Subject: Patrol robots for a city's traffic police

We equip a city police force with wheeled patrol robots. Each drives a stored route along road edges and squares, watches traffic, reads plates and speaks to drivers. We load routes and software on site, and need 30 robots a year.

A robot may be at most 1.5 m long, 1.8 m high and 180 kg. It must pass bollards 1.0 m apart at any steering angle, turn round in one sweep on a 5 m lane, and keep 75 mm under the body at its lowest. We want at least 1.2 m/s, 10% ramps, and a stop within 0.8 m on the level. It runs eight hours on a charge at 240 W average, on 48 V, in rain and spray to IP44.

A zoom and a thermal camera look out from at least 1.25 m, between 15° down and 20° up. They must follow a car passing 10 m away at 30 km/h, and keep turning without ever unwinding. We supply the lidar: 108 mm across, 82 mm high, beams ±15°, two M4 holes 56 mm apart in its base. It needs 220° free ahead. Our docks touch two contacts 110 mm apart, 345 mm above the road.

People lean on these machines and cars nudge them. Allow 1,000 N rearward on the front at 360 mm height, 200 N sideways at the cameras and 200 N down on the lidar. Stop buttons at front and back must halt it and hold it, as must a power failure. Our fitters must reach battery, fuses and motor drivers without lifting off the body.

We aim at €35,000 each without the lidar, and at most €40,000 of tooling in all. We understand that you run a general machining, sheet-metal and assembly works, with regular suppliers of castings, forgings, mouldings, prints, rubber, gears, coatings and electronics.

# The design

## What the street asks for

I take 150 kg as the working mass, so 368 N on each wheel, and three times that, 1.10 kN, for a hard bump. A 10% ramp at the permitted 180 kg, with 3% rolling drag, takes 0.13 × 1,766 = 230 N, or 23 N·m at each of two 406 mm driven wheels. A car at 8.3 m/s, 10 m away, swings past at 0.83 rad/s, or 48°/s.

## Choosing the layout

| Question | Chosen | Alternative | Why it loses |
|---|---|---|---|
| Turning | Steered front wheels | Skid steering | At 180 kg and a grip of 0.8, a turn on the spot drags the tyres sideways, so each side must push with 0.8 × 883 × 420 / 509 = 583 N, or 118 N·m at its wheels; the ramp needs 23 |
| Drive | One motor and differential on a swing arm | Two hub motors | A second motor, driver and brake, against the price |
| Lidar | On the nose, 0.73 m up | On the head, about 1.65 m up | The lowest beam meets the road at 6.2 m, not 2.7 m |
| Head lead | Slip ring | Coiled cable | A coil must unwind |
| Body | Vacuum-formed shells | Injection moulding | Moulds for six shells, up to 1.2 m long, would use up the tooling sum |

The wheelbase is 840 mm and the track 576 mm. A 200 N push at the tilt axis tips with 200 × 1.378 = 276 N·m; the weight holds with 1,471 × 0.288 = 424 N·m.

## A frame that carries everything

Two rails of 30 × 30 × 2 tube run from ahead of the front axle to behind the rear one. Posts and sills hang the battery low between the axles, and a spine ties them to the front suspension. The shells carry no running loads. A 100 mm square mast stands on the frame and holds the head. Its stress is small, 173 N·m / 36.5 cm³ = 5 MPa from the side push; the size lets the 70 mm pan housing hang inside it.

The bumper's 1,000 N bends each 25 × 2 leg with 1,000 × 227 / 2 = 113 N·m. Over 770 mm³ that is 147 MPa; the hoop is S355, so even one leg pushed alone at its corner holds, at about 300 MPa, as does the S235 plate's neck at 116 MPa.

## Keeping four wheels on the ground

The front has double wishbones, the rear a swing arm. All four coil-overs are the same bought unit, 24 N/mm. At the rear the lever is 155 to 270 mm, so the wheel sees 24 × (155/270)² = 7.9 N/mm, and the front is close to it. Travel is about 25 mm each way.

Every pivot is a steel tube on which polymer bushes turn. Its bolt clamps it to one ear only, so tightening doesn't pinch the fork. The holes of the welded forks are finished in line after welding.

## Steering at a standstill

A tyre scrubbing on the spot needs 0.8 × 368 × √(150²/8 + 63²) = 24 N·m about its kingpin. At full lock the tie rods' levers are about 32 and 76 mm, so the rack needs about 1,040 N. On the pinion's 16.5 mm radius that is 17 N·m; servo and gearbox give 27. The steering arms lean inward, which gives about 35° on the inner wheel and 27° on the outer.

## Driving and stopping

The 32:1 transaxle gives 43 N·m a wheel against 23, and 65 rpm, or 1.38 m/s. Its spring brake closes when power fails: 8 × 32 = 256 N·m at the axle, or 1.26 kN at the tyres. That is more than they can grip, about 0.8 × 736 = 589 N on a dry road, against 177 N on the ramp at 180 kg. But the differential gives both wheels only the grip of the poorer one, so with one on ice or lifted the robot rolls. A differential lock or a brake on each wheel has to be added.

Two latching buttons, the brake-release switch and a watchdog sit in the safety relay's loops. The relay drops the contactor, the brake and the head motors' supply. Only a key resets it.

## A head that never unwinds

A worm gearmotor and a 2:1 spur pair turn a hollow shaft in two 6005 bearings. At the head it gives 6 N·m and 60°/s. The side push, taken at the tilt axis, 25 mm behind the pan axis, makes 5 N·m, which the worm holds without a brake. The same push loads the upper bearing with about 1.2 kN, and the feet of the printed yoke's 3 mm cheeks with up to 200 × 0.123 = 25 N·m. Their stress has to be worked out, and ribs added if need be.

At the lenses, 88 mm ahead of the pan axis, the push makes 17.6 N·m, above the pan gearmotor's peak of 10 N·m at the head, which can break it. The pan pinion, which feels half the head's torque, therefore grips its keyed hub through a tolerance ring, ordered to slip between 3.2 and 4.6 N·m, or 6.4 and 9.2 N·m at the head. The drive's own 6 N·m still gets through. After a slip the controller finds its zero again by the magnet on the pan gear.

A second gearmotor tilts the camera box with 3 N·m. Even if a 4 kg box had its centre 50 mm off the axis, it would need 2.0 N·m.

The lidar hangs on two aluminium ribs. Its 200 N makes 200 × 0.086 = 17 N·m at their feet, or 28 N·m on its front edge. Two M5 screws at 6 kN on an 18 mm high foot hold the joint shut up to 2 × 6,000 × 3 = 36 N·m.

## Pieces and processes at 30 a year

| Pieces | Material | Process and what it asks |
|---|---|---|
| Frame tubes | S235 | Sawn, welded; vent holes |
| Lugs, bulkheads, saddles | S235 | Laser-cut flat; pivot holes finished after welding |
| Wishbones, swing arm plates | S355 | Laser-cut, welded |
| Uprights | 7075 | Milled from plate; one outline |
| Pivot tubes | Stainless 303 | Turned, ground |
| Front hubs; rear hubs | 6061; C45 | Turned; the rear ones broached for a key |
| Rack; steering pinion | C45; 16MnCr5 | Toothed; the pinion case-hardened |
| Pan gear; pan pinion | Acetal; C45 | Hobbed; run without oil |
| Pan pinion's hub | C45 | Turned; broached for a key |
| Equipment plate, mast | 6061 | Laser-cut; sawn, welded |
| Six body shells | ABS, 3 mm | Vacuum formed, routed; draft, rounded edges |
| Head covers, hatches, lidar housing | PA12 | Powder printed, without tools |
| Gaskets | EPDM | Laser-cut |

Wheels, coil-overs, transaxle, servo, gearmotors, slip ring, battery, electrical units and sensors are bought. Two circuit boards are made to our own drawings.

## Dry bay, wet running gear

The equipment plate is the floor of the electronics bay. It is sealed to the shells, and leads pass it in glands. A filtered fan should move about 10 L/s, which carries 0.010 × 1.2 × 1,005 × 15 = 180 W at a 15 K rise; the flow is an estimate still to be tested. Battery, traction motor and steering servo sit outside the bay and are bought sealed.

The traction leads hang in a 385 mm loop beside the swing pivot, where full droop needs 255. The head's lead runs through shaft, neck, cheek and a hollow trunnion.

## Building and reaching in

Frame, suspension, steering and rear drive come first, then battery, equipment plate, mast, pan unit and shells. The head is built on the bench, plugged in and held by one M8 screw. Bumper and wheels go on last. A side panel comes off alone by three screws and two plugs, and the battery slides out there. One hatch in the deck's back opens on main fuses and drivers, another in the torso on boards and computer.

## Check against the brief

| Target | Verdict |
|---|---|
| Length 1.5 m, height 1.8 m | Met: 1.30 m; 1.60 m, 1.62 m at full droop |
| 180 kg | Met: 150 kg estimated; to be weighed |
| Bollards 1.0 m apart | Met: about 0.87 m over the tyres at full lock, 0.93 m swept in the tightest curve |
| 5 m lane | Met: about 4.2 m |
| 75 mm underneath | Met with all springs pressed: 95 mm. With the nose down and tail up about 85 mm stay under the bumper, less what the tyres squash, so that is to be tested |
| 1.2 m/s, 10% ramp | Met: 1.38 m/s, 43 against 23 N·m |
| Stop in 0.8 m | To be tested: about 0.65 m at a grip of 0.5, with 0.1 s delay |
| Eight hours | Met when new and warm: 1,920 of 2,400 Wh; whether the rest covers cold and ageing has to be worked out with the battery's maker |
| IP44 | To be tested |
| Lens height 1.25 m | Met: 1.34 m at full down tilt with springs pressed |
| View 15° down, 20° up; tracking 48°/s | Met: 20° down, about 27° up, endless pan, 60°/s |
| Lidar view 220° | Met: about 248°; ±15° clears the slit, M4 screws 56 mm apart |
| Dock contacts | Met at ride height: 110 mm apart, 345 mm up |
| Three push loads | Front and lidar: met by calculation. Cameras: at the tilt axis balance and pan drive hold, but the yoke's strength isn't shown; at the lenses the push makes 17.6 N·m, and the head doesn't hold but turns away at 6.4 to 9.2 N·m, below the pan gearmotor's 10 N·m peak. The pinion's fit and slip have to be tested |
| Stop and hold | Buttons front and rear, spring brake: met with both rear wheels gripping, missed with one on ice or lifted |
| Access | Met: side panels and two hatches |
| Price, tooling | Not costed; quotes must be added up against €35,000 and €40,000 before release; formed shells, printed covers, laser-cut plates and the single drive motor serve them |

These weak spots stay open, and the unguarded front and the brake's hold through the open differential must change before release. The rear axle can't roll against the body, so front springs and tyres take up twisted ground. Only the rear wheels brake. The level stop of 0.65 m means 1.38² / (2 × 0.51) = 1.87 m/s², and a 10% ramp takes 0.98 of that, so from full speed the robot would run on for 0.14 + 1.38² / (2 × 0.89) = 1.21 m. The controller must therefore lower the speed limit evenly with the downward slope its inertial unit reads, from 1.38 m/s on the level to 0.9 m/s at 10%, where the stop takes 0.09 + 0.9² / (2 × 0.89) = 0.55 m. That function isn't in the model yet, and has to be tested on a wet ramp. The bumper has no contact switch, and covers only 0.29 m of the 0.73 m over the tyres; a switch would also act too late, as the robot runs on for about 0.65 m. Guarding people in front is therefore missed. An outdoor safety scanner must stop it short of people across its whole width, tyres at full lock included, and let it go on without the key once they have passed; its place, its field and a stop path that resets itself beside the keyed relay have to be worked out, and its view and the stop tested in rain. The visor hides the view above 27°. Tooth play in the spur pair alone lets the head move by 0.24 / 60 rad, or 0.23°; if that spoils the zoomed picture, the gear must be split and sprung. The model doesn't have the scanner.

design.py (build123d, millimetres) builds the pieces and their assembly, and ends with product, the parts list, where each made piece names the folder of its shop programs. Its other words: bodies: what moves as one, the first standing still; joins: how the copies of a body hold; joints: a tree, each at 0 in the pose drawn; stops: copies that meet at the end of a range; loops: pins that close a linkage; couples: gears, screws, belts and cables; rolls: how it runs on the floor; springs: their two ends; cables: drawn only; order: each copy with the way it comes from, and how far; show: about six seconds of the product at work; along: threaded on before the wire is fixed; slings: cloth or cord fast to two bodies; bends: pressed aside as the other moves; yearly: how many are made in a year; spec: the ratings, loads, sizes and flows of such a product; drives: what moves each axis. Part 1 of 5:

FILE: design.py
"""Road patrol robot: four sprung wheels, front steering, rear drive, a formed body and a pan-tilt camera head. It faces -Y; +X is its left."""
import math
from functools import cache

from build123d import *


# ---- Wheels
AXLE_Y, AXLE_Z, WHEEL_X = 420, 203, 288
BEAD_R, BEAD_X, TREAD_PITCHES, SPOKES = 101.5, 68, 44, 10  # 8 inch rim
HUB_X, HUB_LENGTH, HUB_FLANGE = 255, 50, (26, 40)
HUB_D, HUB_FLANGE_D, HUB_PILOT_D, WHEEL_PCD, RIM_DISC = 58, 96, 56, 74, 12
HALF_SHAFT_D, HALF_SHAFT_KEY = 25, (8, 15.8)  # DIN 6885 keyway: width, depth from the axis
B6204, B6005, B6804, B6805 = (20, 47, 14, 28.6), (25, 47, 12, 32), (20, 32, 7, 23.8), (25, 37, 7, 28.8)  # bore, outside, width, inner ring
SEAT_GRIP, HUB_GRIP = 0.02, 0.025  # outer rings are pressed into N7 seats, tighter in the aluminium hubs

# ---- Frame of 30 x 30 x 2 tube
TUBE, TUBE_WALL, VENT_D, PLATE, THICK_PLATE = 30, 2, 4, 6, 8
RAIL_X, SILL_Z, RAIL_Z, RAIL_Y = 105, 165, 485, (-480, 470)
POST_Y, CROSS_HALF, SPINE_WIDTH = (-135, 110), 160, 60
TIE_Y = (*POST_Y, 455)
BRACE_Z, BRACE_ANGLE = 236, 30  # from the rear post up to the rail, just ahead of the damper
FRAME_TOP = RAIL_Z + TUBE / 2
TAB_X, TAB_Y, TAB_SIZE = 136, (-400, 35, 145, 420), 30
TRAY_BED, TRAY_HALF, TRAY_Y, TRAY_SHEET, TRAY_FLANGE = 240, 320, (-116, 94), 3, 24
BATTERY, BATTERY_Y, BATTERY_FEET = (400, 194, 230), -11, (215, 60)
SPLASH, SPLASH_Z, SPLASH_SCREWS, THIN_SHEET = (330, 260), 322, (225, 420), 2

# ---- Suspension
INNER_X, INNER_Z, OUTER_X, OUTER_Z = 55, (150, 280), 172, (138, 268)  # inner pivots
# The tube of a pivot or a damper's eye slides in through the near ear of its fork. The bolt, at 25 N m, clamps it to the far ear only, so that the fork keeps its end play
WIDE_GAP, FORK_GAP, ARM_PLATE, END_PLAY, TUBE_PROUD = 90, 56, 5, 0.3, 0.5
SLEEVE_D, BUSH, PIVOT_TUBE = 24, (14, 16, 12, 22, 1), (13.94, 10.3)  # bush: bore, outside, length, flange, its thickness
BULKHEAD_Z, BULKHEAD_HALF = 132, 75
ARM_LOBES, ARM_WEB, WEB_WINDOW = (18, 13), (84, 106, 120), (58, 54, 58)  # radii at both pivots; width, length between and over the ears; the damper's window: place, width, length
DAMPER_FOOT, DAMPER_HEAD, EYE_WIDTH, EYE_RECESS = (120, 181), (108, 395), 30, (20, 3)
DAMPER_EYE, DAMPER_TUBE = (26, 16), (15.94, 8.4)  # outside, bore
SPACER, SPACER_SPIGOT, SPACER_PLAY, BUMP_STOP = (22, 16.2), (19.9, 2.5), 0.2, (26, 12, 36)
DAMPER_LENGTH = math.dist(DAMPER_FOOT, DAMPER_HEAD)
SPRING_SEATS, SPRING_D, SPRING_WIRE, SPRING_TURNS = (42, 172), 46, 6, 9
KINGPIN_X, JAW, KNUCKLE = 225, 14, (36, 32)
STEER_EYE, STEER_ARM_Z = (205, 75), 180  # leans in for Ackermann steering
SWING, SWING_EYE, SWING_LINK = (150, 165), (305, 200), (225, 172)  # y, z
SADDLE, SADDLE_Z, SADDLE_PITCH = (78, 96), 167, 64
MOTOR_AT, MOTOR_D, MOTOR_X = (-10, 312), 106, (10, 150)
BRAKE_RELEASE, MOTOR_OUTLET = (13, 56), (20, 6, (12, 70))  # beyond the motor's end, reach to the rear; the leads' outlet: half width, height, span
SKID_HALF, SKID_SCREWS = 33, [(x, y) for x in (-18, 18) for y in (-26, 26)]

# ---- Steering
MODULE, BACKLASH, PINION_TEETH, GEAR_KEYS = 1.5, 0.12, 22, {14: (5, 9.3), 10: (3, 6.4)}
RACK_Y, RACK_Z, RACK_D, RACK_HALF, RACK_PITCH_LINE, RACK_TEETH_HALF = -345, 222, 20, 125, 7, 50
RACK_EYE, RACK_FLAT, RACK_SEAT, GAITER_SEAT = 112, (97, 5), 25, 28
RACK_BUSH = (GAITER_SEAT, RACK_D + 0.05, 10, RACK_SEAT + 0.05, 12)  # outside, bore, length, spigot, its length
PINION_Y = RACK_Y + RACK_PITCH_LINE + MODULE * PINION_TEETH / 2
HOUSING_HALF, HOUSING_Z, HOUSING_SCREWS, HOUSING_THREAD, DRIVER_HOLE = 32, (186, 253), [(x, z) for x in (-22, 22) for z in (203, 241)], (6, 12), 12
PINION_Z = (202, 213, 237)  # end of the hub that runs in the outboard bearing, and both ends of the teeth
PINION_ROOM = ((40, PINION_Z[0] + B6805[2]), (B6805[1] - SEAT_GRIP, PINION_Z[0]), (33, 192))  # diameter and floor of each step
SERVO_FLANGE, SERVO_PCD, SERVO_PILOT, GEARBOX_HEIGHT = 60, 70, (50, 4), 85  # 60 mm servo flange
ROD_END_WIDTH, TIE_ROD, STOP_COLLAR, COLLAR_PIN = 20, (14, 44), (GAITER_SEAT, 19), (5, 26)
GAITER_D, GAITER_FOLDS, GAITER_WALL, GAITER_CUFF = 44, 6, 0.6, 8

# ---- Bumper
BUMPER_D, BAR_D, BUMPER_WALL, BUMPER_BEND = 25, 20, 2, 45
BUMPER_LINE = ((85, -497, 133), (85, -622, 133), (134, -668, 360))
BAR_Z, LOW_BAR_Y = (277, 203), -578
BUMPER_PLATE, BUMPER_NECK = 12, 42

# ---- Body. Rows: z, half width, front, rear
WALL, BOND = 3, 0.15
TUB = ((130, 301, -520, 520, 4.2, 3.2), (200, 304, -539, 535, 4.2, 3.2), (260, 306, -545, 541, 4.2, 3.2), (310, 308, -557, 545, 4.2, 3.2), (375, 310, -566, 551, 4.2, 3.2),
       (470, 313, -590, 566, 4.2, 3.2), (530, 315, -592, 568, 4.2, 3.2), (590, 317, -594, 570, 4.2, 3.2))
LIP = ((550, 317, -594, 570, 4.2, 3.2), (625, 311, -588, 564, 4.2, 3.2))
SHELF = ((556, 345, -620, 594, 4.2, 3.2), (616, 225, -508, 489, 4.2, 3.2))
DOME = ((575, 248, -538, 518, 3.7, 3), (625, 243, -526, 512, 3.6, 3), (690, 233, -440, 497, 3.3, 3), (755, 219, -326, 468, 3.3, 2.9), (815, 207, -240, 432, 3.7, 2.9),
        (880, 199, -187, 402, 4, 2.8), (1000, 182, -119, 366, 4.2, 2.8), (1120, 161, -73, 332, 4.8, 2.8), (1225, 140, -40, 298, 5.4, 2.8))
VEST = WALL + 0.9  # the torso laps over the deck
BELT_Z, BELT, SEAM_Y, SEAM_GAP, HEM_Z, WAIST_Z, SHOULDER_Z = 560, (16, 4), 388, 1, 804, 812, 1203
TUB_TOP, DECK_RIM, SEAM_STRIP = 555, 559, (24, 50, 2)  # the belt strip laps over the gap, which takes up the frame's and the shells' tolerance
BELT_SCREW_Z, BELT_SCREW_X, BELT_SCREW_Y = 563.5, (110, 230), (-200, 180)
DRAFT, LEAN, ARCH_Z, KEEL_Z, KEEL_HALF, ARCH_R = 2.6, 2, 453, 145, (106, 146), 125
WELL_Y, WELL_Z, WELL_X, SKIRT_Z, SKIRT_X, SKIRT_TOP = ((-257, -124), (273, 160)), 190, 175, 172, 344, 448
LINK_WINDOW = (484, 400, 4)  # opening for the suspension: from the middle, top, corner radius
GEARCASE_NOTCH = (144, 10)  # in the tail's floor, which the gear case passes at full droop: width, depth
DECK_OPENING, DECK_OPENING_Y, LIDAR_WINDOW, LIDAR_WINDOW_Y = (264, 504, 30), 140, (80, 50, 8), -495  # the deck lifts off over the control box
HATCH, HATCH_Z, HATCH_SCREWS = (232, 296, 16), 968, (196, 260)  # in the torso's back
HATCH_OPENING = ((0, 380, 975), (198, 125), 244)  # middle, a slot in plan as a side cutter leaves it, height
BAY_HATCH, BAY_HATCH_Z, BAY_SCREWS = (310, 180, 16), 700, (270, 148)  # in the deck's back
BAY_OPENING = ((0, 490, BAY_HATCH_Z), (240, 125), 120)
HATCH_GAP, LIDAR_GAP, FOAM_SQUEEZE, RIVET_NUT = 2, 3, 0.5, (6, 9, 0.8, 10)  # foam is so much thicker than its gap; nut: hole, flange, its thickness, length
LAMP_PANEL, LAMP_Z, LAMP_X = (282, 64, 5), 411, 108
WEDGE, WEDGE_HALF, WEDGE_SCREWS = ((-588, 546), (-631, 498), (-583, 452)), (80, 66), (50, 522)
LIDAR_Y, LIDAR_D, LIDAR_Z, LIDAR_SLIT, LIDAR_COVER = -552, 108, (688, 770), (704, 754), (128, 675, 789)
LIDAR_FACE, LIDAR_FLOOR, LIDAR_SCREW_Y, LIDAR_CAP_SCREWS = -466, 6, -514, (32, -497)
RIB_X, RIB_Z, RIB_THICK, RIB_FOOT, RIB_ARM = 28, 645, 15, (33, 18), (79, 12)  # two ribs carry the lidar: place of their screws; length and height of foot and arm
KEY_HOLE, KEY_HOLE_Y, LIDAR_CHUTE = 9.5, (-539, -533), (18, 20, 2)  # for the ribs' screws, and where its plug sits
CHEST, CHEST_Z, VENT = (164, 98), 912, (120, 200)
POD, POD_Z, POD_EYES, POD_DIMPLE = (62, 100), 1140, (24, -20), (-19, 7)
PATCH, PATCH_AT = (76, 252), (131, 976)
STROBE, STROBE_Y, STROBE_Z = (114, 40, 4), (-105, 200), 520
SONAR, SONAR_EYES, SONAR_SCREWS = (56, 36, 2), (18, 24), (46, 26)  # plate; diameter and pitch of its two eyes
SONAR_BODY, SONAR_WINDOW = (44, 20), (45, 22)  # behind the plate, and the shell's cut-out
SONAR_STEM, LAMP_STEM, CAMERA_STEM, STROBE_STEM, PANEL_STEM, BUTTON_STEM, CONTACT_STEM = 22, 38, 24, 10, 26, 36, 18  # behind the shell
BARREL, BARREL_HOLE, BARREL_NUT, BARREL_PITCH = 44, 45, (54, 6), 1.5  # threaded body of a head lamp or the isolator
ISOLATOR_BODY, ISOLATOR_STUDS = 42, (8, 26, 18)  # depth; thread, pitch and length of its studs
BRACKET, BRACKET_SHEET, BRACKET_HOLE = (30, 44, 44), 3, 31  # width, foot, upstand
ARCH_BRACKET_Y, ARCH_HOLE = (-340, 350), 14  # the side panels unscrew from the wheel arches

# ---- Equipment plate and mast
BOARD_Z = FRAME_TOP + PLATE
# The plate is the floor of the electronics bay: its edge is sealed to the shells, and every lead passes it in a gland
EQUIPMENT_OUTLINE = ((130, -577), (200, -561), (252, -510), (283, -430), (298, -320), (302, -180), (302, 120), (290, 300), (262, 412), (222, 486), (165, 534), (85, 555))
EDGE_SEAL = (4, 1)  # height, squeeze
# The fan draws through the filter under the plate, and blows into the closed bay. The air leaves by the shelf's windows, over computer and router, and the hatch's vent: 10 L/s, or 180 W at 15 K
FAN_Y, FAN, FAN_BORE, FAN_PITCH, FILTER, FILTER_PITCH = -50, (120, 38), 116, 105, (136, 12), 126
MOTOR_GLAND_Y, LOOP_Z, LOOP_R = 214, 300, 48  # the traction motor's leads hang in a loop beside the swing arm's pivot
MOTOR_GLANDS = {"phase U": (70, MOTOR_GLAND_Y), "phase V": (42, MOTOR_GLAND_Y), "phase W": (14, MOTOR_GLAND_Y), "servo": (-16, -321)}
SUPPLY_GLANDS = {"battery plus": (-165, -55), "battery minus": (-165, -20), "isolator in": (-124, 494), "isolator out": (-96, 500), "charge port": (165, -20), "charge socket": (140, 485)}
SMALL_GLANDS = {"motor encoder": (-14, MOTOR_GLAND_Y), "brake release": (-40, MOTOR_GLAND_Y), "servo encoder": (16, -321), "battery bus": (165, -55), "dock plus": (45, 522), "dock minus": (-45, 522),
                "rear sonars": (172, 470), "drop sensor": (60, -510), "head lamps": (88, -510), "front sonars": (116, -510)}
GLANDS, GLAND_PITCH = {16: {**MOTOR_GLANDS, **SUPPLY_GLANDS}, 12: SMALL_GLANDS}, 1.5
LIDAR_BRACKET, LIDAR_FOOT_SCREWS = (90, 76, 152), (30, (-430, -402))
BOX_Z, BOX, BOX_SCREW_X, LID_POST_Z, BOX_SLOT, LOOM_HEIGHT = 1000, (250, 180, 62), 35, 78, (104, 20, 5), 44  # upright on the mast's back, behind the hatch
PCB, PCB_HOLES, PCB_X, STANDOFF = (110, 130, 1.6), (98, 118), 58, 12
# Upright sockets of the chassis board and of the distribution board, in staggered rows, so that each lead has its own lane: first place, pitch, height, names
SOCKET_ROWS = (((37.5, 20, 48, ("computer", "inertial unit", "drop sensor", "battery", "rear sonars")), (42.5, 20, 36, ("right sonars", "traction", "steering", "front sonars", "left sonars")),
                (32.5, 20, -34, ("right strobes", "fan", "head lamps", "left strobes", "chest lamp")), (47.5, 20, -48, ("supply", "head", "pan motor", "call button", "watchdog"))),
               ((44, 22, 46, ("supply", "converter 24 V", "converter 12 V", "router", "chassis board")), (33, 22, -46, ("computer", "safety relay", "pan motor", "head"))))
SOCKETS = [{name: (first - k * pitch, y) for first, pitch, y, names in rows for k, name in enumerate(names)} for rows in SOCKET_ROWS]
LEAD_PLUG, HEAD_PLUG = (15, 84), ((14, 7, 14), (12, 5, 6))  # a mated M12 pair, IEC 61076-2-101; a crimp socket of 2 mm pitch, and what stands out of it
PLUG_CLIP = (9, 15, 12)  # height of the plug's axis, start from the plug's middle, length
PAN_Y, COLUMN, COLUMN_WALL, MAST_TOP = 90, 100, 3, 1147
COLUMN_HOLE_Z, COLUMN_HOLE_D, SHELF_PIN = 862, 25, (5, 12)
SHELF_OUTLINE, SHELF_WINDOWS = ((165, -125), (165, 260), (108, 394)), ((-59, 184, 108, 26), (59, 184, 108, 26), (88, 60, 30, 30))
DECK_SCREWS = [(x, y) for x in (-145, 145) for y in (-70, 90, 240)]
# Bought electrical units: x, y, turn, width, length, height, plugs, fins. Fuses, contactor, drivers and safety relay lie behind the mast, under the deck's hatch
UNITS = {"Traction driver": (20, 290, 90, 120, 190, 50, 8, 7), "Steering driver": (0, 397, 90, 70, 120, 36, 4, 4), "Safety relay": (0, 476, 90, 46, 130, 60, 8, 0),
         "Converter 24 V": (-215, 90, 0, 74, 120, 34, 1, 5), "Converter 12 V": (215, 90, 180, 74, 120, 34, 1, 5), "Main fuse": (-126, 290, 0, 40, 100, 34, 2, 0),
         "Contactor": (-190, 292, 0, 64, 124, 62, 7, 0), "Inertial unit": (155, 388, 90, 44, 44, 22, 1, 0), "Charge selector": (205, 292, 0, 64, 110, 40, 4, 0)}
SHELF_UNITS = {"Computer": (0, 265, 90, 130, 180, 56, 5, 9), "Router": (0, 360, 90, 52, 170, 34, 7, 0), "Speaker": (0, -68, 90, 62, 140, 132, 1, 0)}
UNIT_FOOT = 3

# ---- Pan drive
PAN_TEETH, PAN_GEAR_Z = (80, 40), (1165, 1177)
PAN_CENTRES = MODULE * sum(PAN_TEETH) / 2
PAN_HUB, TOLERANCE_RING, RING_GRIP = (30, 2, 4), (24, 22, 8), 0.03  # the pinion's hub: flange, its thickness, length of the land that centres the pinion; the seats of the ring it slips on: outside, bore, length; the ring's squeeze in each
PAN_PLATE_Z = MAST_TOP + THICK_PLATE
PAN_HOUSING, PAN_FLANGE, PAN_HOUSING_Z, PAN_PCD = 70, (96, 6), 1103, 82
PAN_SHAFT_Z, PAN_SHAFT_BORE, PAN_SHAFT_HEAD, PAN_GEAR_SEAT, GEAR_PCD = (1087, 1243), 14, 56, 30, 42
PLUG_ROOM, NECK_FOOT, NECK_SCREW_Z, NECK_SCREW_SEAT = (30, 60, 25), 1209, 1234, 56  # one screw holds the whole head, whose plug and spare lead lie in the shaft: bore, depth, drill
CUP_HEIGHT, CUP_PCD, SLIP_PCD, SLIP_RING_LENGTH, PILLARS, PILLAR_D = 28, 60, 35, 38, [(x, y) for x in (-62, 62) for y in (-55, 55)], 12
WORM_SCREWS, WORM_SHAFT = [(x, y) for x in (-17, 17) for y in (-17, 17)], (12, 18, 10, 30)
HOME_SENSOR, HOME_SPOT, HOME_HOLES, MAGNET = (26, 24, 8), 4, [(19, y) for y in (-6.5, 6.5)], (6, 3)  # spot and holes from the sensor's tip
MAGNET_SEAT, MAGNET_PILOT = (MAGNET[0] - 0.1, MAGNET[1]), (MAGNET[0] - 0.3, MAGNET[1] + 0.5)  # reamed for a press fit in the acetal gear
PAN_HOME_R, TILT_HOME_R, ANTENNA, ANTENNA_Y, ANTENNA_STEM = 53, 24, (56, 16), 155, 14

# ---- Head, about the pan axis
HEAD_TURN = 13
SHOULDER_PLATE, SHOULDER_BORE, NECK_D, NECK_Z, YOKE_PCD = (200, 17), 74, 132, (1224, 1247), 104
SHOULDER_SEAT = (201, 0.5)  # routed flat in the torso: diameter, depth
NECK_SEAL = (90, 78, 4)  # felt, lightly squeezed between neck and shoulder plate: outside, bore, free thickness
NECK_COLLAR, LEAD_TUNNEL = (32, 26, 2), (7, 2)  # a dam round the lead's hole: outside, inside, height; the tunnel in the yoke: width, roof
SHOULDER_GASKET, CAMERA_GASKET, RUBBER_FITTED = 1.5, 1, 0.8  # flat rubber is squeezed to this share of its thickness
TILT_Y, TILT_Z = 25, 1378
YOKE_HALF, YOKE_GAP, YOKE_FLOOR = 125, 104, 1255
PRINT_WALL, YOKE_RIM, YOKE_PAD, YOKE_SLEEVE = 3, 6, 5, (18, 5.5, 3, 12, 5)
YOKE_SIDE = ((-75, 1238, 14), (100, 1245, 25), (128, 1298, 40), (172, 1335, 30), (172, 1452, 0), (-75, 1452, 40))  # y, z, corner radius
CAMERA_HALF, CAMERA_SIDE, CAMERA_EDGE = 102, 8, 3
CAMERA_OUTLINE = ((-113, -102, 55), (102, -102, 100), (102, 82, 70), (-113, 82, 35))  # about the tilt axis
CAMERA_POSTS = ((-91, -80), (67, -67), (76, 56), (-97, 66))
CAMERA_TRAY, TRAY_SCREWS, EYE_X, EYE_Z, EYE_D, FACE_Z = (-107, -32, 1), ((-92, 18), (-48, 18)), 45, 29, 30, (-47, 47)
TRUNNION_D, TRUNNION_FLANGE, TRUNNION_PCD, MOTOR_SPACER = 28, (52, 5), 41, (60, 24, 22)
EAR, EAR_THICK, EAR_SCREWS = ((-2, -44, 28), (98, -14, 18), (0, -2, 32)), 9, ((46, -20), (80, -16))
EAR_OVAL, EAR_OVAL_AT = (56, 28), (3, -23)
CAP_HALF, CAP_Y, CAP_BRIM, CAP_CROWN, CAP_SLOPES = 132, (-112, 182), 1484, 1576, (9, 13)
CAP_BAND = (3, 20, 90)  # proud of the cap, high, rear end
VISOR_POSTS, DRAINS = [(s * 115, y) for s in (1, -1) for y in (15, 95)], [(s * 100, -55) for s in (1, -1)]
VISOR, LINER, CAP_SCREWS = (146, -175, 4), (133, 2.5, 145), [(x, z) for x in (-40, 40) for z in (1405, 1432)]

SIDES = (1, -1)
ON_FLOOR = (Align.CENTER, Align.CENTER, Align.MIN)
HANGING = (Align.CENTER, Align.CENTER, Align.MAX)
PITCH = {3: 0.5, 4: 0.7, 5: 0.8, 6: 1, 8: 1.25, 10: 1.5, 16: 2}
CLEAR = {3: 3.4, 4: 4.5, 5: 5.5, 6: 6.6, 8: 9, 10: 11}
PIN_HOLE = {8: 8.3, 10: 10.3}
SUNK_HEAD = {4: 8.96, 5: 11.2, 8: 17.92}


# ======== Sketches and features that several pieces share

def facing(at, way):
    """A place whose Z points the given way."""
    return Plane(at, z_dir=way).location


def ring_of(count, pcd, start=45):
    return [(pcd / 2 * math.cos(a), pcd / 2 * math.sin(a)) for a in (math.radians(start + 360 * k / count) for k in range(count))]


def corners(width, length):
    return [(x * width / 2, y * length / 2) for x in SIDES for y in SIDES]


def both_sides(points):
    """A closed outline from its left half."""
    return [*points, *((-p[0], *p[1:]) for p in reversed(points))]


def slab(x=(-900, 900), y=(-900, 900), z=(-200, 1700)):
    (x0, x1), (y0, y1), (z0, z1) = sorted(x), sorted(y), sorted(z)
    return Solid.make_box(x1 - x0, y1 - y0, z1 - z0, Plane((x0, y0, z0)))


def rounded(points, radius=0):
    """A face through corners (x, y) or (x, y, radius of that corner)."""
    face = Face(Wire.make_polygon([(*p[:2], 0) for p in points]))
    for p in points:
        if r := (p[2] if len(p) > 2 else radius):
            face = face.fillet_2d(r, [face.vertices().sort_by_distance((*p[:2], 0))[0]])
    return face if face.normal_at().Z > 0 else -face


def slot_face(size):
    with BuildSketch(mode=Mode.PRIVATE) as slot:
        SlotOverall(*size)
    return slot.sketch.face()


def shrunk(face, wall):
    return Face(face.outer_wire().offset_2d(-wall, Kind.INTERSECTION)) if wall else face


def lobes(*circles):
    """The face that a band round circles (x, y, r) encloses; they are listed anticlockwise."""
    pairs = list(zip(circles, circles[1:] + circles[:1]))
    leaves = [math.atan2(b[1] - a[1], b[0] - a[0]) - math.acos((a[2] - b[2]) / math.dist(a[:2], b[:2])) for a, b in pairs]
    edges = []
    for k, (a, b) in enumerate(pairs):
        start, end = leaves[k - 1], leaves[k - 1] + (leaves[k] - leaves[k - 1]) % math.tau
        rim = [(c[0] + c[2] * math.cos(t), c[1] + c[2] * math.sin(t)) for c, t in ((a, start), (a, (start + end) / 2), (a, end), (b, end))]
        edges += [Edge.make_three_point_arc(*rim[:3]), Edge.make_line(*rim[2:])]
    return Face(Wire(edges))


def drill(plane, points, d, depth):
    """Holes from the plane downward, in the part being built."""
    with Locations(plane), Locations(*points):
        Cylinder(d / 2, depth, align=HANGING, mode=Mode.SUBTRACT)


def tap(plane, points, d, depth):
    """Blind threads, with the tap drill three pitches deeper."""
    drill(plane, points, d, depth)
    drill(plane, points, round(d - PITCH[d], 1), depth + 3 * PITCH[d])


def sink(plane, points, d, depth):
    """Holes for ISO 10642 screws."""
    with Locations(plane), Locations(*points):
        CounterSinkHole(CLEAR[d] / 2, SUNK_HEAD[d] / 2, depth, 90)


def keyway(key, length):
    with Locations((key[1] / 2, 0, 0)):
        Box(key[1], key[0], length, align=ON_FLOOR, mode=Mode.SUBTRACT)


def turned(profile):
    """A round piece about Z from its half section of (diameter, z)."""
    with BuildPart() as piece:
        revolve(Plane.XZ * rounded([(d / 2, z) for d, z in profile]), Axis.Z)
    return piece.part


def bushing(outside, bore, length, edge=0.4):
    """Half section of a plain ring with broken outer edges."""
    return [(bore, 0), (outside - 2 * edge, 0), (outside, edge), (outside, length - edge), (outside - 2 * edge, length), (bore, length)]


def spigoted(outside, bore, length, spigot, depth):
    """Half section of a ring that stands on Z = 0, with a spigot under it."""
    return [(bore, -depth), (spigot - 0.8, -depth), (spigot, 0.4 - depth), (spigot, 0), (outside, 0), *bushing(outside, bore, length)[3:]]


def two_seats(size, length, grip=SEAT_GRIP):
    """A bore with a bearing seat and a lead-in at each end, from the top down."""
    d, width = size[1] - grip, size[2]
    return [(d + 1, length), (d, length - 0.5), (d, length - width), (d - 5, length - width), (d - 5, width), (d, width), (d, 0.5), (d + 1, 0)]


def plate(outline, thickness, *holes):
    """A flat piece on Z = 0 with holes given as (diameter, points)."""
    with BuildPart() as piece:
        with BuildSketch():
            add(outline)
            for d, points in holes:
                with Locations(*points):
                    Circle(d / 2, mode=Mode.SUBTRACT)
        extrude(amount=thickness)
    return piece.part


def windowed(outline, windows, radius=10):
    with BuildSketch() as sketch:
        add(outline)
        for x, y, width, length in windows:
            with Locations((x, y)):
                RectangleRounded(width, length, radius, mode=Mode.SUBTRACT)
    return sketch.sketch


def folded(line, sheet):
    """Section of a bent sheet: line is its outside, anticlockwise; the inside radius is one thickness."""
    points = [Vector(p) for p in line]
    inward = [(b - a).normalized().rotate(Axis.Z, 90) for a, b in zip(points, points[1:])]
    mitres = [inward[0], *((a + b) / (1 + a.dot(b)) for a, b in zip(inward, inward[1:])), inward[-1]]
    bent = [0, *[1] * (len(line) - 2), 0]
    outside = [(p.X, p.Y, 2 * sheet * k) for p, k in zip(points, bent)]
    inside = [((p + m * sheet).X, (p + m * sheet).Y, sheet * k) for p, m, k in zip(points, mitres, bent)]
    return rounded(outside + inside[::-1])


def gear_outline(teeth):
    """Involute spur teeth of 20 degrees, with one on +X."""
    pitch, angle = MODULE * teeth / 2, math.radians(20)
    base, root, tip = pitch * math.cos(angle), pitch - 1.25 * MODULE, pitch + MODULE
    involute = lambda r: math.tan(math.acos(min(base / r, 1))) - math.acos(min(base / r, 1))
    half = lambda r: (math.pi * MODULE / 2 - BACKLASH) / (2 * pitch) + involute(pitch) - involute(r)
    low = max(base, root + 0.35 * MODULE)
    flank = [(root, half(low) + 0.22 * MODULE / root), *((r, half(r)) for r in (low, (low + tip) / 2, tip))]
    edges = []
    for k in range(teeth):
        up, down, next_up = ([(r * math.cos(math.tau * n / teeth + way * a), r * math.sin(math.tau * n / teeth + way * a)) for r, a in flank] for n, way in ((k, -1), (k, 1), (k + 1, -1)))
        edges += [Edge.make_line(*up[:2]), Edge.make_three_point_arc(*up[1:]), Edge.make_line(up[3], down[3]),
                  Edge.make_three_point_arc(*down[:0:-1]), Edge.make_line(down[1], down[0]), Edge.make_line(down[0], next_up[0])]
    return Face(Wire(edges))


# ======== Standard parts

CAP_HEADS = {3: (5.5, 2.5), 4: (7, 3), 5: (8.5, 4), 6: (10, 5), 8: (13, 6), 10: (16, 8)}  # head, key
BUTTON_HEADS = {3: (5.7, 1.65, 2), 4: (7.6, 2.2, 2.5), 5: (9.5, 2.75, 3), 8: (14, 4.4, 5)}
NUTS = {6: (10, 5.2, 7), 8: (13, 6.8, 9.2), 10: (16, 8.4, 11.4), 16: (24, 14.8, 19.6)}  # flats, hexagon, height
PAN_HEADS = {2.9: (5.5, 2.4), 3.5: (6.6, 2.9)}
GLAND_SIZES = {12: (6.6, 15, 12, 16.7, 22), 16: (10.2, 19, 15.2, 21.2, 25)}  # bore, flats, neck, cap, height


def keyed(profile, key, top, depth):
    with BuildPart() as screw:
        add(turned(profile))
        with BuildSketch(Plane.XY.offset(top)):
            RegularPolygon(key / 2, 6, major_radius=False)
        extrude(amount=-depth, mode=Mode.SUBTRACT)
    return screw.part


def shank(d, length):
    return [(0, -length), (d - 0.8, -length), (d, 0.4 - length)]


@cache
def make_cap_screw(d, length):
    head, key = CAP_HEADS[d]
    return keyed([*shank(d, length), (d, 0), (head, 0), (head, 0.9 * d), (head - 0.2 * d, d), (0, d)], key, d, 0.55 * d)


@cache
def make_button_screw(d, length):
    head, high, key = BUTTON_HEADS[d]
    return keyed([*shank(d, length), (d, 0), (head, 0), (head, 0.15 * high), (0.85 * head, 0.55 * high), (0.48 * head, high), (0, high)], key, high, 0.7 * high)


@cache
def make_sunk_screw(d, length):
    return keyed([*shank(d, length), (d, (d - SUNK_HEAD[d]) / 2), (SUNK_HEAD[d], 0), (0, 0)], BUTTON_HEADS[d][2], 0, 0.45 * d)


@cache
def make_spring_pin(d, length):
    with BuildPart() as pin:
        add(turned(bushing(d, d - 2, length)))
        add(slab((0, d), (-0.2, 0.2)), mode=Mode.SUBTRACT)
    return pin.part


@cache
def make_gland(d):
    bore, flats, neck, body, high = GLAND_SIZES[d]
    with BuildPart() as gland:
        add(turned([(bore, -8), (d, -8), (d, 0), (neck, 0), (neck, 5.5), (body, 5.5), (body, high - 6), (body - 1, high - 4.9), (neck, high), (bore, high)]))
        add(make_nut(bore, flats, 3.5))
    return gland.part


@cache
def make_tapping_screw(length, d=3.5):
    head, high = PAN_HEADS[d]
    with BuildPart() as screw:
        add(turned([(0, -length), (0.2 * d, -length), (d, 0.8 * d - length), (d, 0), (head, 0), (head, 0.58 * high), (0.68 * head, high), (0, high)]))
        with Locations((0, 0, high)), PolarLocations(0, 2, angular_range=180):
            Box(d, 0.25 * d, high / 2, align=HANGING, mode=Mode.SUBTRACT)
    return screw.part


@cache
def make_rivet_nut():
    hole, flange, thick, length = RIVET_NUT
    return turned([(4, -length), (hole, -length), (hole, 0), (flange, 0), (flange, thick), (4, thick)])


@cache
def make_pin(d, length, edge):
    """Dowels and magnets."""
    return turned(bushing(d, 0, length, edge))


@cache
def make_nut(d, flats, high, collar=0):
    with BuildPart() as nut:
        with BuildSketch():
            RegularPolygon(flats / 2, 6, major_radius=False)
        extrude(amount=high)
        add(turned([(0, 0), (flats, 0), (1.2 * flats, 0.06 * flats), (1.2 * flats, high - 0.06 * flats), (flats, high), (0, high)]), mode=Mode.INTERSECT)
        if collar:
            Cylinder(0.46 * flats, collar, align=ON_FLOOR)
        Hole(d / 2)
    return nut.part


def make_lock_nut(d):
    return make_nut(d, *NUTS[d])


@cache
def make_ring(outside, bore, length):
    """Washers, inserts, standoffs and inner bearing rings."""
    return turned([(bore, 0), (outside, 0), (outside, length), (bore, length)])


@cache
def make_clinch_nut(d=4, body=7.9, neck=5.4):
    return turned([(d, -0.9), (neck, -0.9), (neck, 0), (body, 0), (body, 2), (d, 2)])


@cache
def make_insert():
    return turned([(4, -8), (5, -8), (5, 0), (4, 0)])


def make_inner_ring(size):
    return make_ring(size[3], size[0], size[2])


@cache
def make_outer_ring(size):
    bore, outside, width, inner = size
    race = outside - (outside - bore) / 4
    return turned([(inner + 0.1, 0.3), (race, 0.3), (race, 0), (outside, 0), (outside, width), (race, width), (race, width - 0.3), (inner + 0.1, width - 0.3)])


@cache
def make_bush(size):
    """Flanged polymer bush; the flange stands on Z = 0, and its bevel leads into the fork."""
    bore, outside, length, flange, thick = size
    return turned([(bore, thick - length), (outside - 0.6, thick - length), (outside, thick - length + 0.5), (outside, 0), (flange, 0), (flange, thick / 2), (flange - 2 * thick, thick), (bore, thick)])


# ======== Wheels and hubs, about Z, which points outboard: a wheel's from the middle of the tyre, a hub's from its inboard end

TYRE_SIDE = ((BEAD_R, BEAD_X, 0, 1), (112, BEAD_X, 0, 1), (146, 78, 0, 1), (174, 75, 0.2, 1), (190, 66, 0.7, 0.7), (199, 49, 1, 0.3), (AXLE_Z, 16, 1, 0))  # radius, across, and the way outward
TREAD = [(-82, -1), (-53, 4), (-45, -5), (-20, 3), (-12, -6), (12, 2), (20, -7), (45, 1), (53, -8), (82, -3)]  # one zigzag groove: across, along


def tyre_section(inset):
    """Section of the tyre, less a thickness at sidewall and tread; each row of blocks is one facet."""
    near = [(r - inset * dr, 0, z - inset * dz) for r, z, dr, dz in TYRE_SIDE]
    far = [(r, 0, -z) for r, _, z in near]
    edges = [Edge.make_line(near[k], far[k]) for k in (0, -1)]
    for wall in (near, far):
        edges += [Edge.make_line(*wall[:2]), Edge.make_three_point_arc(*wall[1:4]), *(Edge.make_line(a, b) for a, b in zip(wall[3:], wall[4:]))]
    return Face(Wire(edges))


def make_tyre():
    with BuildPart() as groove:
        with BuildSketch(Plane((177, 0, 0), (0, 0, -1), (1, 0, 0))):
            add(rounded([*TREAD, *((z, u + 7) for z, u in reversed(TREAD))]))
            with Locations(*((z - 3, u + 12) for z, u in TREAD[1:-1:2])):
                Rectangle(4, 20)
        extrude(amount=30)
        extrude(tyre_section(5), 40, both=True, mode=Mode.SUBTRACT)
    with BuildPart() as tyre:
        revolve(tyre_section(0), Axis.Z)
        revolve(tyre_section(11), Axis.Z, mode=Mode.SUBTRACT)
        with PolarLocations(0, TREAD_PITCHES):
            add(groove.part, mode=Mode.SUBTRACT)
    return tyre.part


RIM_SEAT = HUB_X + HUB_FLANGE[1] - WHEEL_X


def make_rim():
    lip = [(2 * BEAD_R, BEAD_X), (222, BEAD_X), (222, BEAD_X + 3), (216, BEAD_X + 5), (204, BEAD_X + 4), (195, BEAD_X - 3)]
    with BuildPart() as rim:
        add(turned(lip + [(d, -z) for d, z in reversed(lip)]))
        add(turned([(HUB_PILOT_D, RIM_SEAT), (100, RIM_SEAT), (100, RIM_SEAT + RIM_DISC + 5), (92, RIM_SEAT + RIM_DISC + 5), (90, RIM_SEAT + RIM_DISC), (HUB_PILOT_D, RIM_SEAT + RIM_DISC)]))
        for k in range(SPOKES):
            extrude(Plane.XZ.rotated((0, 0, 360 * k / SPOKES)) * rounded([(47, RIM_SEAT + 1), (99, 26), (99, 46), (47, RIM_SEAT + RIM_DISC + 3)]), 4.5, both=True)
        drill(Plane.XY.offset(RIM_SEAT + RIM_DISC), ring_of(4, WHEEL_PCD), CLEAR[8], RIM_DISC)
    return rim.part


HUB_OUTSIDE = [(HUB_D - 1, 0), (HUB_D, 0.5), (HUB_D, HUB_FLANGE[0]), (HUB_FLANGE_D, HUB_FLANGE[0]), (HUB_FLANGE_D, HUB_FLANGE[1] - 0.5), (HUB_FLANGE_D - 1, HUB_FLANGE[1]),
               (HUB_PILOT_D - 0.1, HUB_FLANGE[1]), (HUB_PILOT_D - 0.1, HUB_LENGTH - 0.5), (HUB_PILOT_D - 1.1, HUB_LENGTH)]
FRONT_HUB_BORE = two_seats(B6204, HUB_LENGTH, HUB_GRIP)
REAR_HUB_BORE = [(HALF_SHAFT_D + 1, HUB_LENGTH), (HALF_SHAFT_D, HUB_LENGTH - 0.5), (HALF_SHAFT_D, 0.5), (HALF_SHAFT_D + 1, 0)]


def make_front_hub():
    with BuildPart() as hub:
        add(turned(HUB_OUTSIDE + FRONT_HUB_BORE))
        drill(Plane.XY.offset(HUB_FLANGE[1]), ring_of(4, WHEEL_PCD), 8, HUB_FLANGE[1] - HUB_FLANGE[0])
    return hub.part


def make_rear_hub():
    with BuildPart() as hub:
        add(turned(HUB_OUTSIDE + REAR_HUB_BORE))
        drill(Plane.XY.offset(HUB_FLANGE[1]), ring_of(4, WHEEL_PCD), 8, HUB_FLANGE[1] - HUB_FLANGE[0])
        keyway(HALF_SHAFT_KEY, HUB_LENGTH)
    return hub.part


HUB_SPACER = (26, 20.2, HUB_LENGTH - 2 * B6204[2])


def make_hub_spacer():
    return turned(bushing(*HUB_SPACER))


# ======== Frame. Tubes lie along Z from 0, with a vent in their +X face

def tube(length, width=TUBE):
    with BuildPart() as piece:
        with BuildSketch():
            RectangleRounded(TUBE, width, 3)
            RectangleRounded(TUBE - 2 * TUBE_WALL, width - 2 * TUBE_WALL, 3 - TUBE_WALL, mode=Mode.SUBTRACT)
        extrude(amount=length)
        drill(Plane.YZ.offset(TUBE / 2), [(0, length / 2)], VENT_D, TUBE_WALL)
    return piece.part


BULKHEAD_REAR = -AXLE_Y + WIDE_GAP / 2 + PLATE
POST_FOOT = SILL_Z + TUBE / 2
TUBES = {"cross": 2 * CROSS_HALF, "sill": POST_Y[1] - POST_Y[0] - TUBE, "post": RAIL_Z - SILL_Z - TUBE, "rail": RAIL_Y[1] - RAIL_Y[0], "tie": 2 * RAIL_X - TUBE,
         "spine": POST_Y[0] - TUBE / 2 - BULKHEAD_REAR, "link": 2 * RAIL_X - FORK_GAP - 2 * ARM_PLATE, "brace": (RAIL_Z - TUBE / 2 - BRACE_Z) / math.cos(math.radians(BRACE_ANGLE))}
SPLASH_PILOTS = [z - POST_FOOT for z in SPLASH_SCREWS]


def make_cross_tube():
    return tube(TUBES["cross"])


def make_sill():
    return tube(TUBES["sill"])


def make_rear_post():
    return tube(TUBES["post"])


def make_front_post():
    with BuildPart() as post:
        add(make_rear_post())
        drill(Plane.XZ.offset(TUBE / 2), [(0, z) for z in SPLASH_PILOTS], 2.8, TUBE_WALL)
    return post.part


def make_rail():
    return tube(TUBES["rail"])


def make_tie():
    return tube(TUBES["tie"])


def make_spine():
    return tube(TUBES["spine"], SPINE_WIDTH)


def make_brace():
    """Mitred to the post at its start, and to the rail at its end."""
    length = TUBES["brace"]
    with BuildPart() as brace:
        with Locations((0, 0, -TUBE)):
            add(tube(length + 2 * TUBE))
        split(bisect_by=Plane.XY.rotated((0, 90 - BRACE_ANGLE, 0)), keep=Keep.TOP)
        split(bisect_by=Plane.XY.offset(length).rotated((0, -BRACE_ANGLE, 0)), keep=Keep.BOTTOM)
    return brace.part


NEAR_EAR, FAR_EAR = BUSH[0], PIN_HOLE[10]  # a pivot's holes, drilled in line after welding
DAMPER_EAR = {NEAR_EAR: DAMPER_EYE[1], FAR_EAR: PIN_HOLE[8]}  # and a damper's holes in the same ears
INNER_PIVOTS = [(s * INNER_X, z) for s in SIDES for z in INNER_Z]
DAMPER_PIVOTS = [(s * DAMPER_HEAD[0], DAMPER_HEAD[1]) for s in SIDES]


def bulkhead(ear, for_housing):
    top = RAIL_Z - TUBE / 2
    outline = rounded(both_sides([(BULKHEAD_HALF, BULKHEAD_Z, 8), (BULKHEAD_HALF, 315, 30), (126, 378, 20), (126, top, 0)]))
    return plate(windowed(outline, [(0, 385, 110, 100)], 20), PLATE, (ear, INNER_PIVOTS), (DAMPER_EAR[ear], DAMPER_PIVOTS), (for_housing, HOUSING_SCREWS))


def make_front_bulkhead():
    return bulkhead(NEAR_EAR, DRIVER_HOLE)


def make_rear_bulkhead():
    return bulkhead(FAR_EAR, CLEAR[HOUSING_THREAD[0]])


def make_skid_plate():
    return plate(rounded(both_sides([(SKID_HALF, -WIDE_GAP / 2), (SKID_HALF, WIDE_GAP / 2)])), THICK_PLATE, (8, SKID_SCREWS))


def pivot_lug(ear):
    back, half = POST_Y[1] + TUBE / 2 - SWING[0], 12
    return plate(rounded([(back, -half, 0), (17, -17, 14), (17, 17, 14), (back, half, 0)]), PLATE, (ear, [(0, 0)]))


def make_pivot_lug():
    return pivot_lug(FAR_EAR)


def make_outer_pivot_lug():
    return pivot_lug(NEAR_EAR)


REAR_DAMPER_HEAD = SWING_EYE[1] + DAMPER_LENGTH


def damper_lug(ear):
    top = RAIL_Z + 6 - REAR_DAMPER_HEAD
    return plate(rounded(both_sides([(17, -17, 14), (26, top, 3)])), PLATE, (DAMPER_EAR[ear], [(0, 0)]))


def make_damper_lug():
    return damper_lug(FAR_EAR)


def make_outer_damper_lug():
    return damper_lug(NEAR_EAR)


def make_tab():
    root = RAIL_X + TUBE / 2 - TAB_X
    return plate(rounded([(root, -TAB_SIZE / 2, 0), (14, -TAB_SIZE / 2, 6), (14, TAB_SIZE / 2, 6), (root, TAB_SIZE / 2, 0)]), PLATE, (CLEAR[8], [(0, 0)]))


BATTERY_SCREWS = [(x, BATTERY_Y + y) for x, y in corners(*(2 * v for v in BATTERY_FEET))]
TRAY_TOP = POST_FOOT + TRAY_SHEET
SKIRT_STANDOFF = (7.1, 5, 8)  # flush with the tray, so that the battery slides over it
SKIRT_FOOT = TRAY_TOP - SKIRT_STANDOFF[2] - BRACKET_SHEET
SKIRT_BRACKET_X = SKIRT_X - WALL / math.cos(math.radians(LEAN)) - BOND - (SKIRT_TOP - SKIRT_FOOT) * math.tan(math.radians(LEAN))
SKIRT_BRACKETS = [Pos(s * SKIRT_BRACKET_X, BATTERY_Y, SKIRT_FOOT) * Rot(0, 0, 90 - 90 * s) for s in SIDES]
SKIRT_SCREWS = [(s * (SKIRT_BRACKET_X - BRACKET_HOLE), BATTERY_Y) for s in SIDES]


def make_battery_tray():
    top = POST_FOOT + TRAY_FLANGE
    with BuildPart() as tray:
        extrude(Plane.YZ * folded([(TRAY_Y[0], top), (TRAY_Y[0], POST_FOOT), (TRAY_Y[1], POST_FOOT), (TRAY_Y[1], top)], TRAY_SHEET), TRAY_BED, both=True)
        tongue = rounded(both_sides([(TRAY_BED, -70, 0), (TRAY_HALF, -25, 6), (TRAY_HALF, 25, 6), (TRAY_BED, 70, 0)]))  # reaches out to the skirts
        extrude(Pos(0, BATTERY_Y, POST_FOOT) * tongue, TRAY_SHEET)
        drill(Plane.XY.offset(TRAY_TOP), BATTERY_SCREWS, CLEAR[6], TRAY_SHEET)
        drill(Plane.XY.offset(TRAY_TOP), SKIRT_SCREWS, SKIRT_STANDOFF[0], TRAY_SHEET)
    return tray.part


BATTERY_PLUGS = {name: at for name, at in {**SUPPLY_GLANDS, **SMALL_GLANDS}.items() if name in ("battery plus", "battery minus", "charge port", "battery bus")}  # each under its gland


def make_battery():
    length, width, high = BATTERY
    with BuildPart() as pack:
        with BuildSketch(Plane((0, BATTERY_Y, TRAY_TOP))):
            RectangleRounded(length, width, 10)
        extrude(amount=high)
        fillet(pack.edges().group_by(Axis.Z)[-1], 6)
        with Locations((0, BATTERY_Y, TRAY_TOP)):
            Box(2 * BATTERY_FEET[0] + 26, 2 * BATTERY_FEET[1] + 30, 3, align=ON_FLOOR)
        with Locations(Plane.XY.offset(TRAY_TOP + high)), Locations(*BATTERY_PLUGS.values()):
            Cylinder(9, 12, align=ON_FLOOR)
        drill(Plane.XY.offset(TRAY_TOP + 3), BATTERY_SCREWS, CLEAR[6], 3)
    return pack.part


SPLASH_HOLES = [(s * RAIL_X, z) for s in SIDES for z in SPLASH_SCREWS]


def make_splash_wall():
    return plate(Pos(0, SPLASH_Z) * rounded(both_sides([(SPLASH[0] / 2, -SPLASH[1] / 2), (SPLASH[0] / 2, SPLASH[1] / 2)]), 10), THIN_SHEET, (4, SPLASH_HOLES))


# ======== Suspension

def sleeve_length(gap):
    return gap - 2 * BUSH[4] - 2 * END_PLAY


SLEEVE = (SLEEVE_D, BUSH[1], sleeve_length(WIDE_GAP))
FORK_WIDTH = sleeve_length(FORK_GAP)


def make_sleeve():
    return turned(bushing(*SLEEVE))


LONG_TUBE, SHORT_TUBE, KINGPIN_TUBE = (gap + ear + TUBE_PROUD for gap, ear in ((WIDE_GAP, PLATE), (FORK_GAP, ARM_PLATE), (FORK_GAP, JAW)))


def make_long_pivot_tube():
    return turned(bushing(*PIVOT_TUBE, LONG_TUBE))


def make_short_pivot_tube():
    return turned(bushing(*PIVOT_TUBE, SHORT_TUBE))


def make_kingpin_tube():
    return turned(bushing(*PIVOT_TUBE, KINGPIN_TUBE))


FRONT_DAMPER_TUBE, REAR_DAMPER_TUBE, LOWER_DAMPER_TUBE = LONG_TUBE, TUBE + PLATE + TUBE_PROUD, SHORT_TUBE


def make_front_damper_tube():
    return turned(bushing(*DAMPER_TUBE, FRONT_DAMPER_TUBE))


def make_rear_damper_tube():
    return turned(bushing(*DAMPER_TUBE, REAR_DAMPER_TUBE))


def make_lower_damper_tube():
    return turned(bushing(*DAMPER_TUBE, LOWER_DAMPER_TUBE))


# The spacers ride on the tube, unclamped, and only keep the eye in the middle of its fork
LONG_SPACER, SHORT_SPACER = ((*SPACER, (gap - EYE_WIDTH) / 2, *SPACER_SPIGOT) for gap in (WIDE_GAP, FORK_GAP))


def make_long_spacer():
    return turned(spigoted(*LONG_SPACER))


def make_short_spacer():
    return turned(spigoted(*SHORT_SPACER))


def lower_arm_plate(ear):
    inner, outer = (INNER_X, INNER_Z[0]), (OUTER_X, OUTER_Z[0])
    return plate(lobes((*inner, ARM_LOBES[0]), (*outer, ARM_LOBES[1]), (*DAMPER_FOOT, 15)), ARM_PLATE, (SLEEVE_D + 0.2, [inner]), (ear, [outer]), (DAMPER_EAR[ear], [DAMPER_FOOT]))


def upper_arm_plate(ear):
    inner, outer = (INNER_X, INNER_Z[1]), (OUTER_X, OUTER_Z[1])
    return plate(lobes((*inner, ARM_LOBES[0]), (*outer, ARM_LOBES[1])), ARM_PLATE, (SLEEVE_D + 0.2, [inner]), (ear, [outer]))


def make_lower_arm_plate():
    return lower_arm_plate(FAR_EAR)

def make_lower_arm_front_plate():
    return lower_arm_plate(NEAR_EAR)


def make_upper_arm_plate():
    return upper_arm_plate(FAR_EAR)


def make_upper_arm_front_plate():
    return upper_arm_plate(NEAR_EAR)


def make_arm_web():
    """Welded along the edges of both plates of a wishbone, it carries the wheel's fore-and-aft force. Y runs out from the inner pivot."""
    width, length, horn = ARM_WEB
    outline = rounded(both_sides([(width / 2, 0, 6), (width / 2, horn, 6), (FORK_GAP / 2, horn), (FORK_GAP / 2, length, 2)]))
    return plate(windowed(outline, [(0, *WEB_WINDOW)], 20), ARM_PLATE)


def web_seat(level, face):
    """A place on the top (face 1) or bottom (-1) edges of the lower (level 0) or upper (1) wishbone's plates."""
    inner, outer = Vector(INNER_X, 0, INNER_Z[level]), Vector(OUTER_X, 0, OUTER_Z[level])
    taper = math.degrees(math.asin((ARM_LOBES[0] - ARM_LOBES[1]) / (outer - inner).length))
    along = (outer - inner).normalized().rotate(Axis.Y, face * taper)
    out = along.rotate(Axis.Y, -90 * face)
    return Plane(inner + out * ARM_LOBES[0], along.cross(out), out).location


JAW_Z = (AXLE_Z - FORK_GAP / 2, AXLE_Z + FORK_GAP / 2)
UPRIGHT_HALF = [(OUTER_X - 14, OUTER_Z[0] - 14, 12), (OUTER_X + 13, OUTER_Z[0] - 14, 12), (OUTER_X + 29, JAW_Z[0] - JAW, 12), (KINGPIN_X + 15, JAW_Z[0] - JAW, 2), (KINGPIN_X + 15, JAW_Z[0], 2), (OUTER_X + 10, JAW_Z[0], 11)]


def make_upright():
    with BuildPart() as upright:
        extrude(rounded([*UPRIGHT_HALF, *((x, 2 * AXLE_Z - z, r) for x, z, r in reversed(UPRIGHT_HALF))]), FORK_WIDTH)
        drill(Plane.XY.offset(FORK_WIDTH), [(OUTER_X, z) for z in OUTER_Z], BUSH[1], FORK_WIDTH)
        top = Plane((KINGPIN_X, JAW_Z[1] + JAW, FORK_WIDTH / 2), z_dir=(0, 1, 0))
        drill(top, [(0, 0)], NEAR_EAR, JAW)
        drill(top, [(0, 0)], FAR_EAR, FORK_GAP + 2 * JAW)
    return upright.part


SPINDLE_ROOT = HUB_X - KINGPIN_X
SPINDLE_THREAD = (16, 2, SPINDLE_ROOT + HUB_LENGTH + 25)
SPINDLE = [(27, KNUCKLE[0] / 2), (27, SPINDLE_ROOT), (B6204[0] - 0.01, SPINDLE_ROOT), (B6204[0] - 0.01, SPINDLE_ROOT + HUB_LENGTH - 3), (SPINDLE_THREAD[0], SPINDLE_ROOT + HUB_LENGTH - 2),
           (SPINDLE_THREAD[0], SPINDLE_THREAD[2] - 1.5), (SPINDLE_THREAD[0] - 3, SPINDLE_THREAD[2])]


def make_knuckle():
    """The spindle lies along Z, the kingpin along Y."""
    with BuildPart() as knuckle:
        Box(KNUCKLE[1], FORK_WIDTH, KNUCKLE[0])
        add(turned([(0, KNUCKLE[0] / 2), *SPINDLE, (0, SPINDLE_THREAD[2])]))
        drill(Plane.XZ.offset(FORK_WIDTH / 2), [(0, 0)], BUSH[1], FORK_WIDTH)
    return knuckle.part


def make_steering_arm():
    """About the kingpin."""
    x, y = STEER_EYE[0] - KINGPIN_X, STEER_EYE[1]
    root = KNUCKLE[1] / 2
    return plate(rounded([(-14, root, 0), (18, root, 0), (16, 60, 20), (x + 7, y + 15, 11), (x - 17, y + 4, 11), (-13, 48, 20)]), THICK_PLATE, (PIN_HOLE[8], [(x, y)]))


def swing_plate(ear):
    rear, front = AXLE_Y + SADDLE[1] / 2 + 6, AXLE_Y - SADDLE[1] / 2 - 6
    y, z = SWING
    outline = rounded([(y - 19, z - 19, 17), (front, 132, 60), (rear, 142, 8), (rear, SADDLE_Z, 0), (front, SADDLE_Z, 0), (SWING_EYE[0] + 10, SWING_EYE[1] + 18, 16), (y - 19, z + 17, 17)])
    return plate(outline, ARM_PLATE, (SLEEVE_D + 0.2, [SWING]), (DAMPER_EAR[ear], [SWING_EYE]))


def make_swing_plate():
    return swing_plate(FAR_EAR)


def make_outer_swing_plate():
    return swing_plate(NEAR_EAR)


SADDLE_HOLES = [(0, s * SADDLE_PITCH / 2) for s in SIDES]
PAD_Z = SADDLE_Z + THICK_PLATE


def make_saddle():
    return plate(rounded(both_sides([(SADDLE[0] / 2, -SADDLE[1] / 2), (SADDLE[0] / 2, SADDLE[1] / 2)]), 4), THICK_PLATE, (CLEAR[10], SADDLE_HOLES))


def make_cross_link():
    return tube(TUBES["link"])


def damper_eye(z):
    """Its bushed bore turns on the tube; its recesses carry the spacers into the fork."""
    half = EYE_WIDTH / 2 - END_PLAY
    with Locations(Plane.XZ), Locations((0, z)):
        Cylinder(DAMPER_EYE[0] / 2, 2 * half)
        Cylinder(DAMPER_EYE[1] / 2, EYE_WIDTH, mode=Mode.SUBTRACT)
        with Locations(*((0, 0, s * half) for s in SIDES)):
            Cylinder(EYE_RECESS[0] / 2, 2 * EYE_RECESS[1], mode=Mode.SUBTRACT)


def make_damper_body():
    """It hangs from its eye, with the gas reservoir on +X."""
    top = SPRING_SEATS[0]
    with BuildPart() as body:
        add(turned([(0, -8), (20, -8), (27, -20), (27, 6 - top), (48, 6 - top), (48, -top), (27, -top), (27, -128), (12.1, -128), (12.1, -112), (22.1, -112), (22.1, -74), (0, -74)]))
        add(slab((0, 43), (-10, 10), (-32, -16)))
        with Locations((43, 0, 0)):
            add(turned([(0, -12), (24, -12), (34, -22), (34, -78), (28, -83), (0, -83)]))
        damper_eye(0)
    return body.part


def make_damper_rod():
    low = SPRING_SEATS[1]
    with BuildPart() as rod:
        add(turned([(0, -89), (22, -89), (22, -97), (12, -97), (12, -low), (48, -low), (48, -low - 6), (20, -low - 12), (18, 8 - DAMPER_LENGTH), (0, 8 - DAMPER_LENGTH)]))
        damper_eye(-DAMPER_LENGTH)
    return rod.part


def make_bump_stop():
    """On the rod, inside the spring; the damper's body meets it after 8 of the 15 mm of bump."""
    return turned(bushing(*BUMP_STOP, 2))


SPRING_FITTED = SPRING_SEATS[1] - SPRING_SEATS[0]


def make_coil_spring():
    """24 N/mm, 148 free, so that it stays seated through the damper's 15 mm of droop; it stands on Z = 0."""
    coil = Edge.make_helix((SPRING_FITTED - SPRING_WIRE) / SPRING_TURNS, SPRING_FITTED - SPRING_WIRE, (SPRING_D - SPRING_WIRE) / 2, (0, 0, SPRING_WIRE / 2))
    with BuildPart() as spring:
        with BuildSketch(Plane(coil @ 0, z_dir=coil % 0)):
            Circle(SPRING_WIRE / 2)
        sweep(path=coil, is_frenet=True)
    return spring.part


# ======== Rear drive. About the axle, which is X

GEARCASE_X = (-62, MOTOR_X[0])
MOTOR_PLACE = (MOTOR_AT[0], MOTOR_AT[1] - AXLE_Z)
MOTOR_SCREWS = ring_of(4, 126)


def make_transaxle():
    with BuildPart() as case:
        extrude(Plane.YZ.offset(GEARCASE_X[0]) * lobes((0, 0, 66), (*MOTOR_PLACE, 56)), GEARCASE_X[1] - GEARCASE_X[0])
        fillet(case.faces().sort_by(Axis.X)[0].edges(), 14)
        with BuildSketch(Plane.YZ.offset(GEARCASE_X[1])), Locations(MOTOR_PLACE):
            RectangleRounded(MOTOR_D + 2, MOTOR_D + 2, 10)
        extrude(amount=-16)
        Cylinder(24, 2 * (HUB_X - 8), rotation=(0, 90, 0))
        with Locations(*((s * RAIL_X, 0, PAD_Z - AXLE_Z) for s in SIDES)):
            Box(40, SADDLE_PITCH + 26, 28, align=ON_FLOOR)
        for s in SIDES:
            drill(Plane((s * RAIL_X, 0, PAD_Z - AXLE_Z + 22)), SADDLE_HOLES, 10, 22)
            drill(Plane((s * HUB_X, 0, 0), z_dir=(s, 0, 0)), [(0, 0)], 30.1, HUB_X - 70)
    return case.part


def make_half_shaft():
    """Along Z, from the hub's inner face."""
    return keyed_shaft([(0, 70 - HUB_X), (30, 70 - HUB_X), (30, 0), (HALF_SHAFT_D - 0.02, 0), (HALF_SHAFT_D - 0.02, HUB_LENGTH - 1), (0, HUB_LENGTH - 1)], HALF_SHAFT_KEY, (5, HUB_LENGTH - 5), 10)


MOTOR_LENGTH = MOTOR_X[1] - MOTOR_X[0]


def make_traction_motor():
    """Along Z from its flange; brake and encoder sit on its far end, and its leads leave on -X. The brake is released by a triangular key, which also opens a switch."""
    (half, high, span), release = MOTOR_OUTLET, Plane((BRAKE_RELEASE[1], 0, MOTOR_LENGTH + BRAKE_RELEASE[0]), z_dir=(1, 0, 0))
    with BuildPart() as motor:
        with BuildSketch():
            RectangleRounded(MOTOR_D + 2, MOTOR_D + 2, 10)
        extrude(amount=8)
        add(turned([(0, 0), (MOTOR_D, 0), (MOTOR_D, MOTOR_LENGTH - 6), (MOTOR_D - 12, MOTOR_LENGTH), (88, MOTOR_LENGTH), (88, MOTOR_LENGTH + 26), (56, MOTOR_LENGTH + 28), (56, MOTOR_LENGTH + 42), (0, MOTOR_LENGTH + 42)]))
        add(slab((0, -MOTOR_D / 2 - high), (-half, half), span))
        with BuildSketch(release):  # the switch's housing shrouds the key's pin
            RectangleRounded(22, 44, 4)
        extrude(amount=-20)
        with BuildSketch(release):
            Circle(8)
            RegularPolygon(5, 3, mode=Mode.SUBTRACT)
        extrude(amount=-10, mode=Mode.SUBTRACT)
        with Locations(Plane.XY.offset(8)), Locations(*MOTOR_SCREWS):
            Cylinder(5, 6, align=ON_FLOOR)
    return motor.part


# ======== Steering

HOUSING_REAR = PINION_Y + HOUSING_HALF
HOUSING_TOP = Plane((0, PINION_Y, HOUSING_Z[1]))
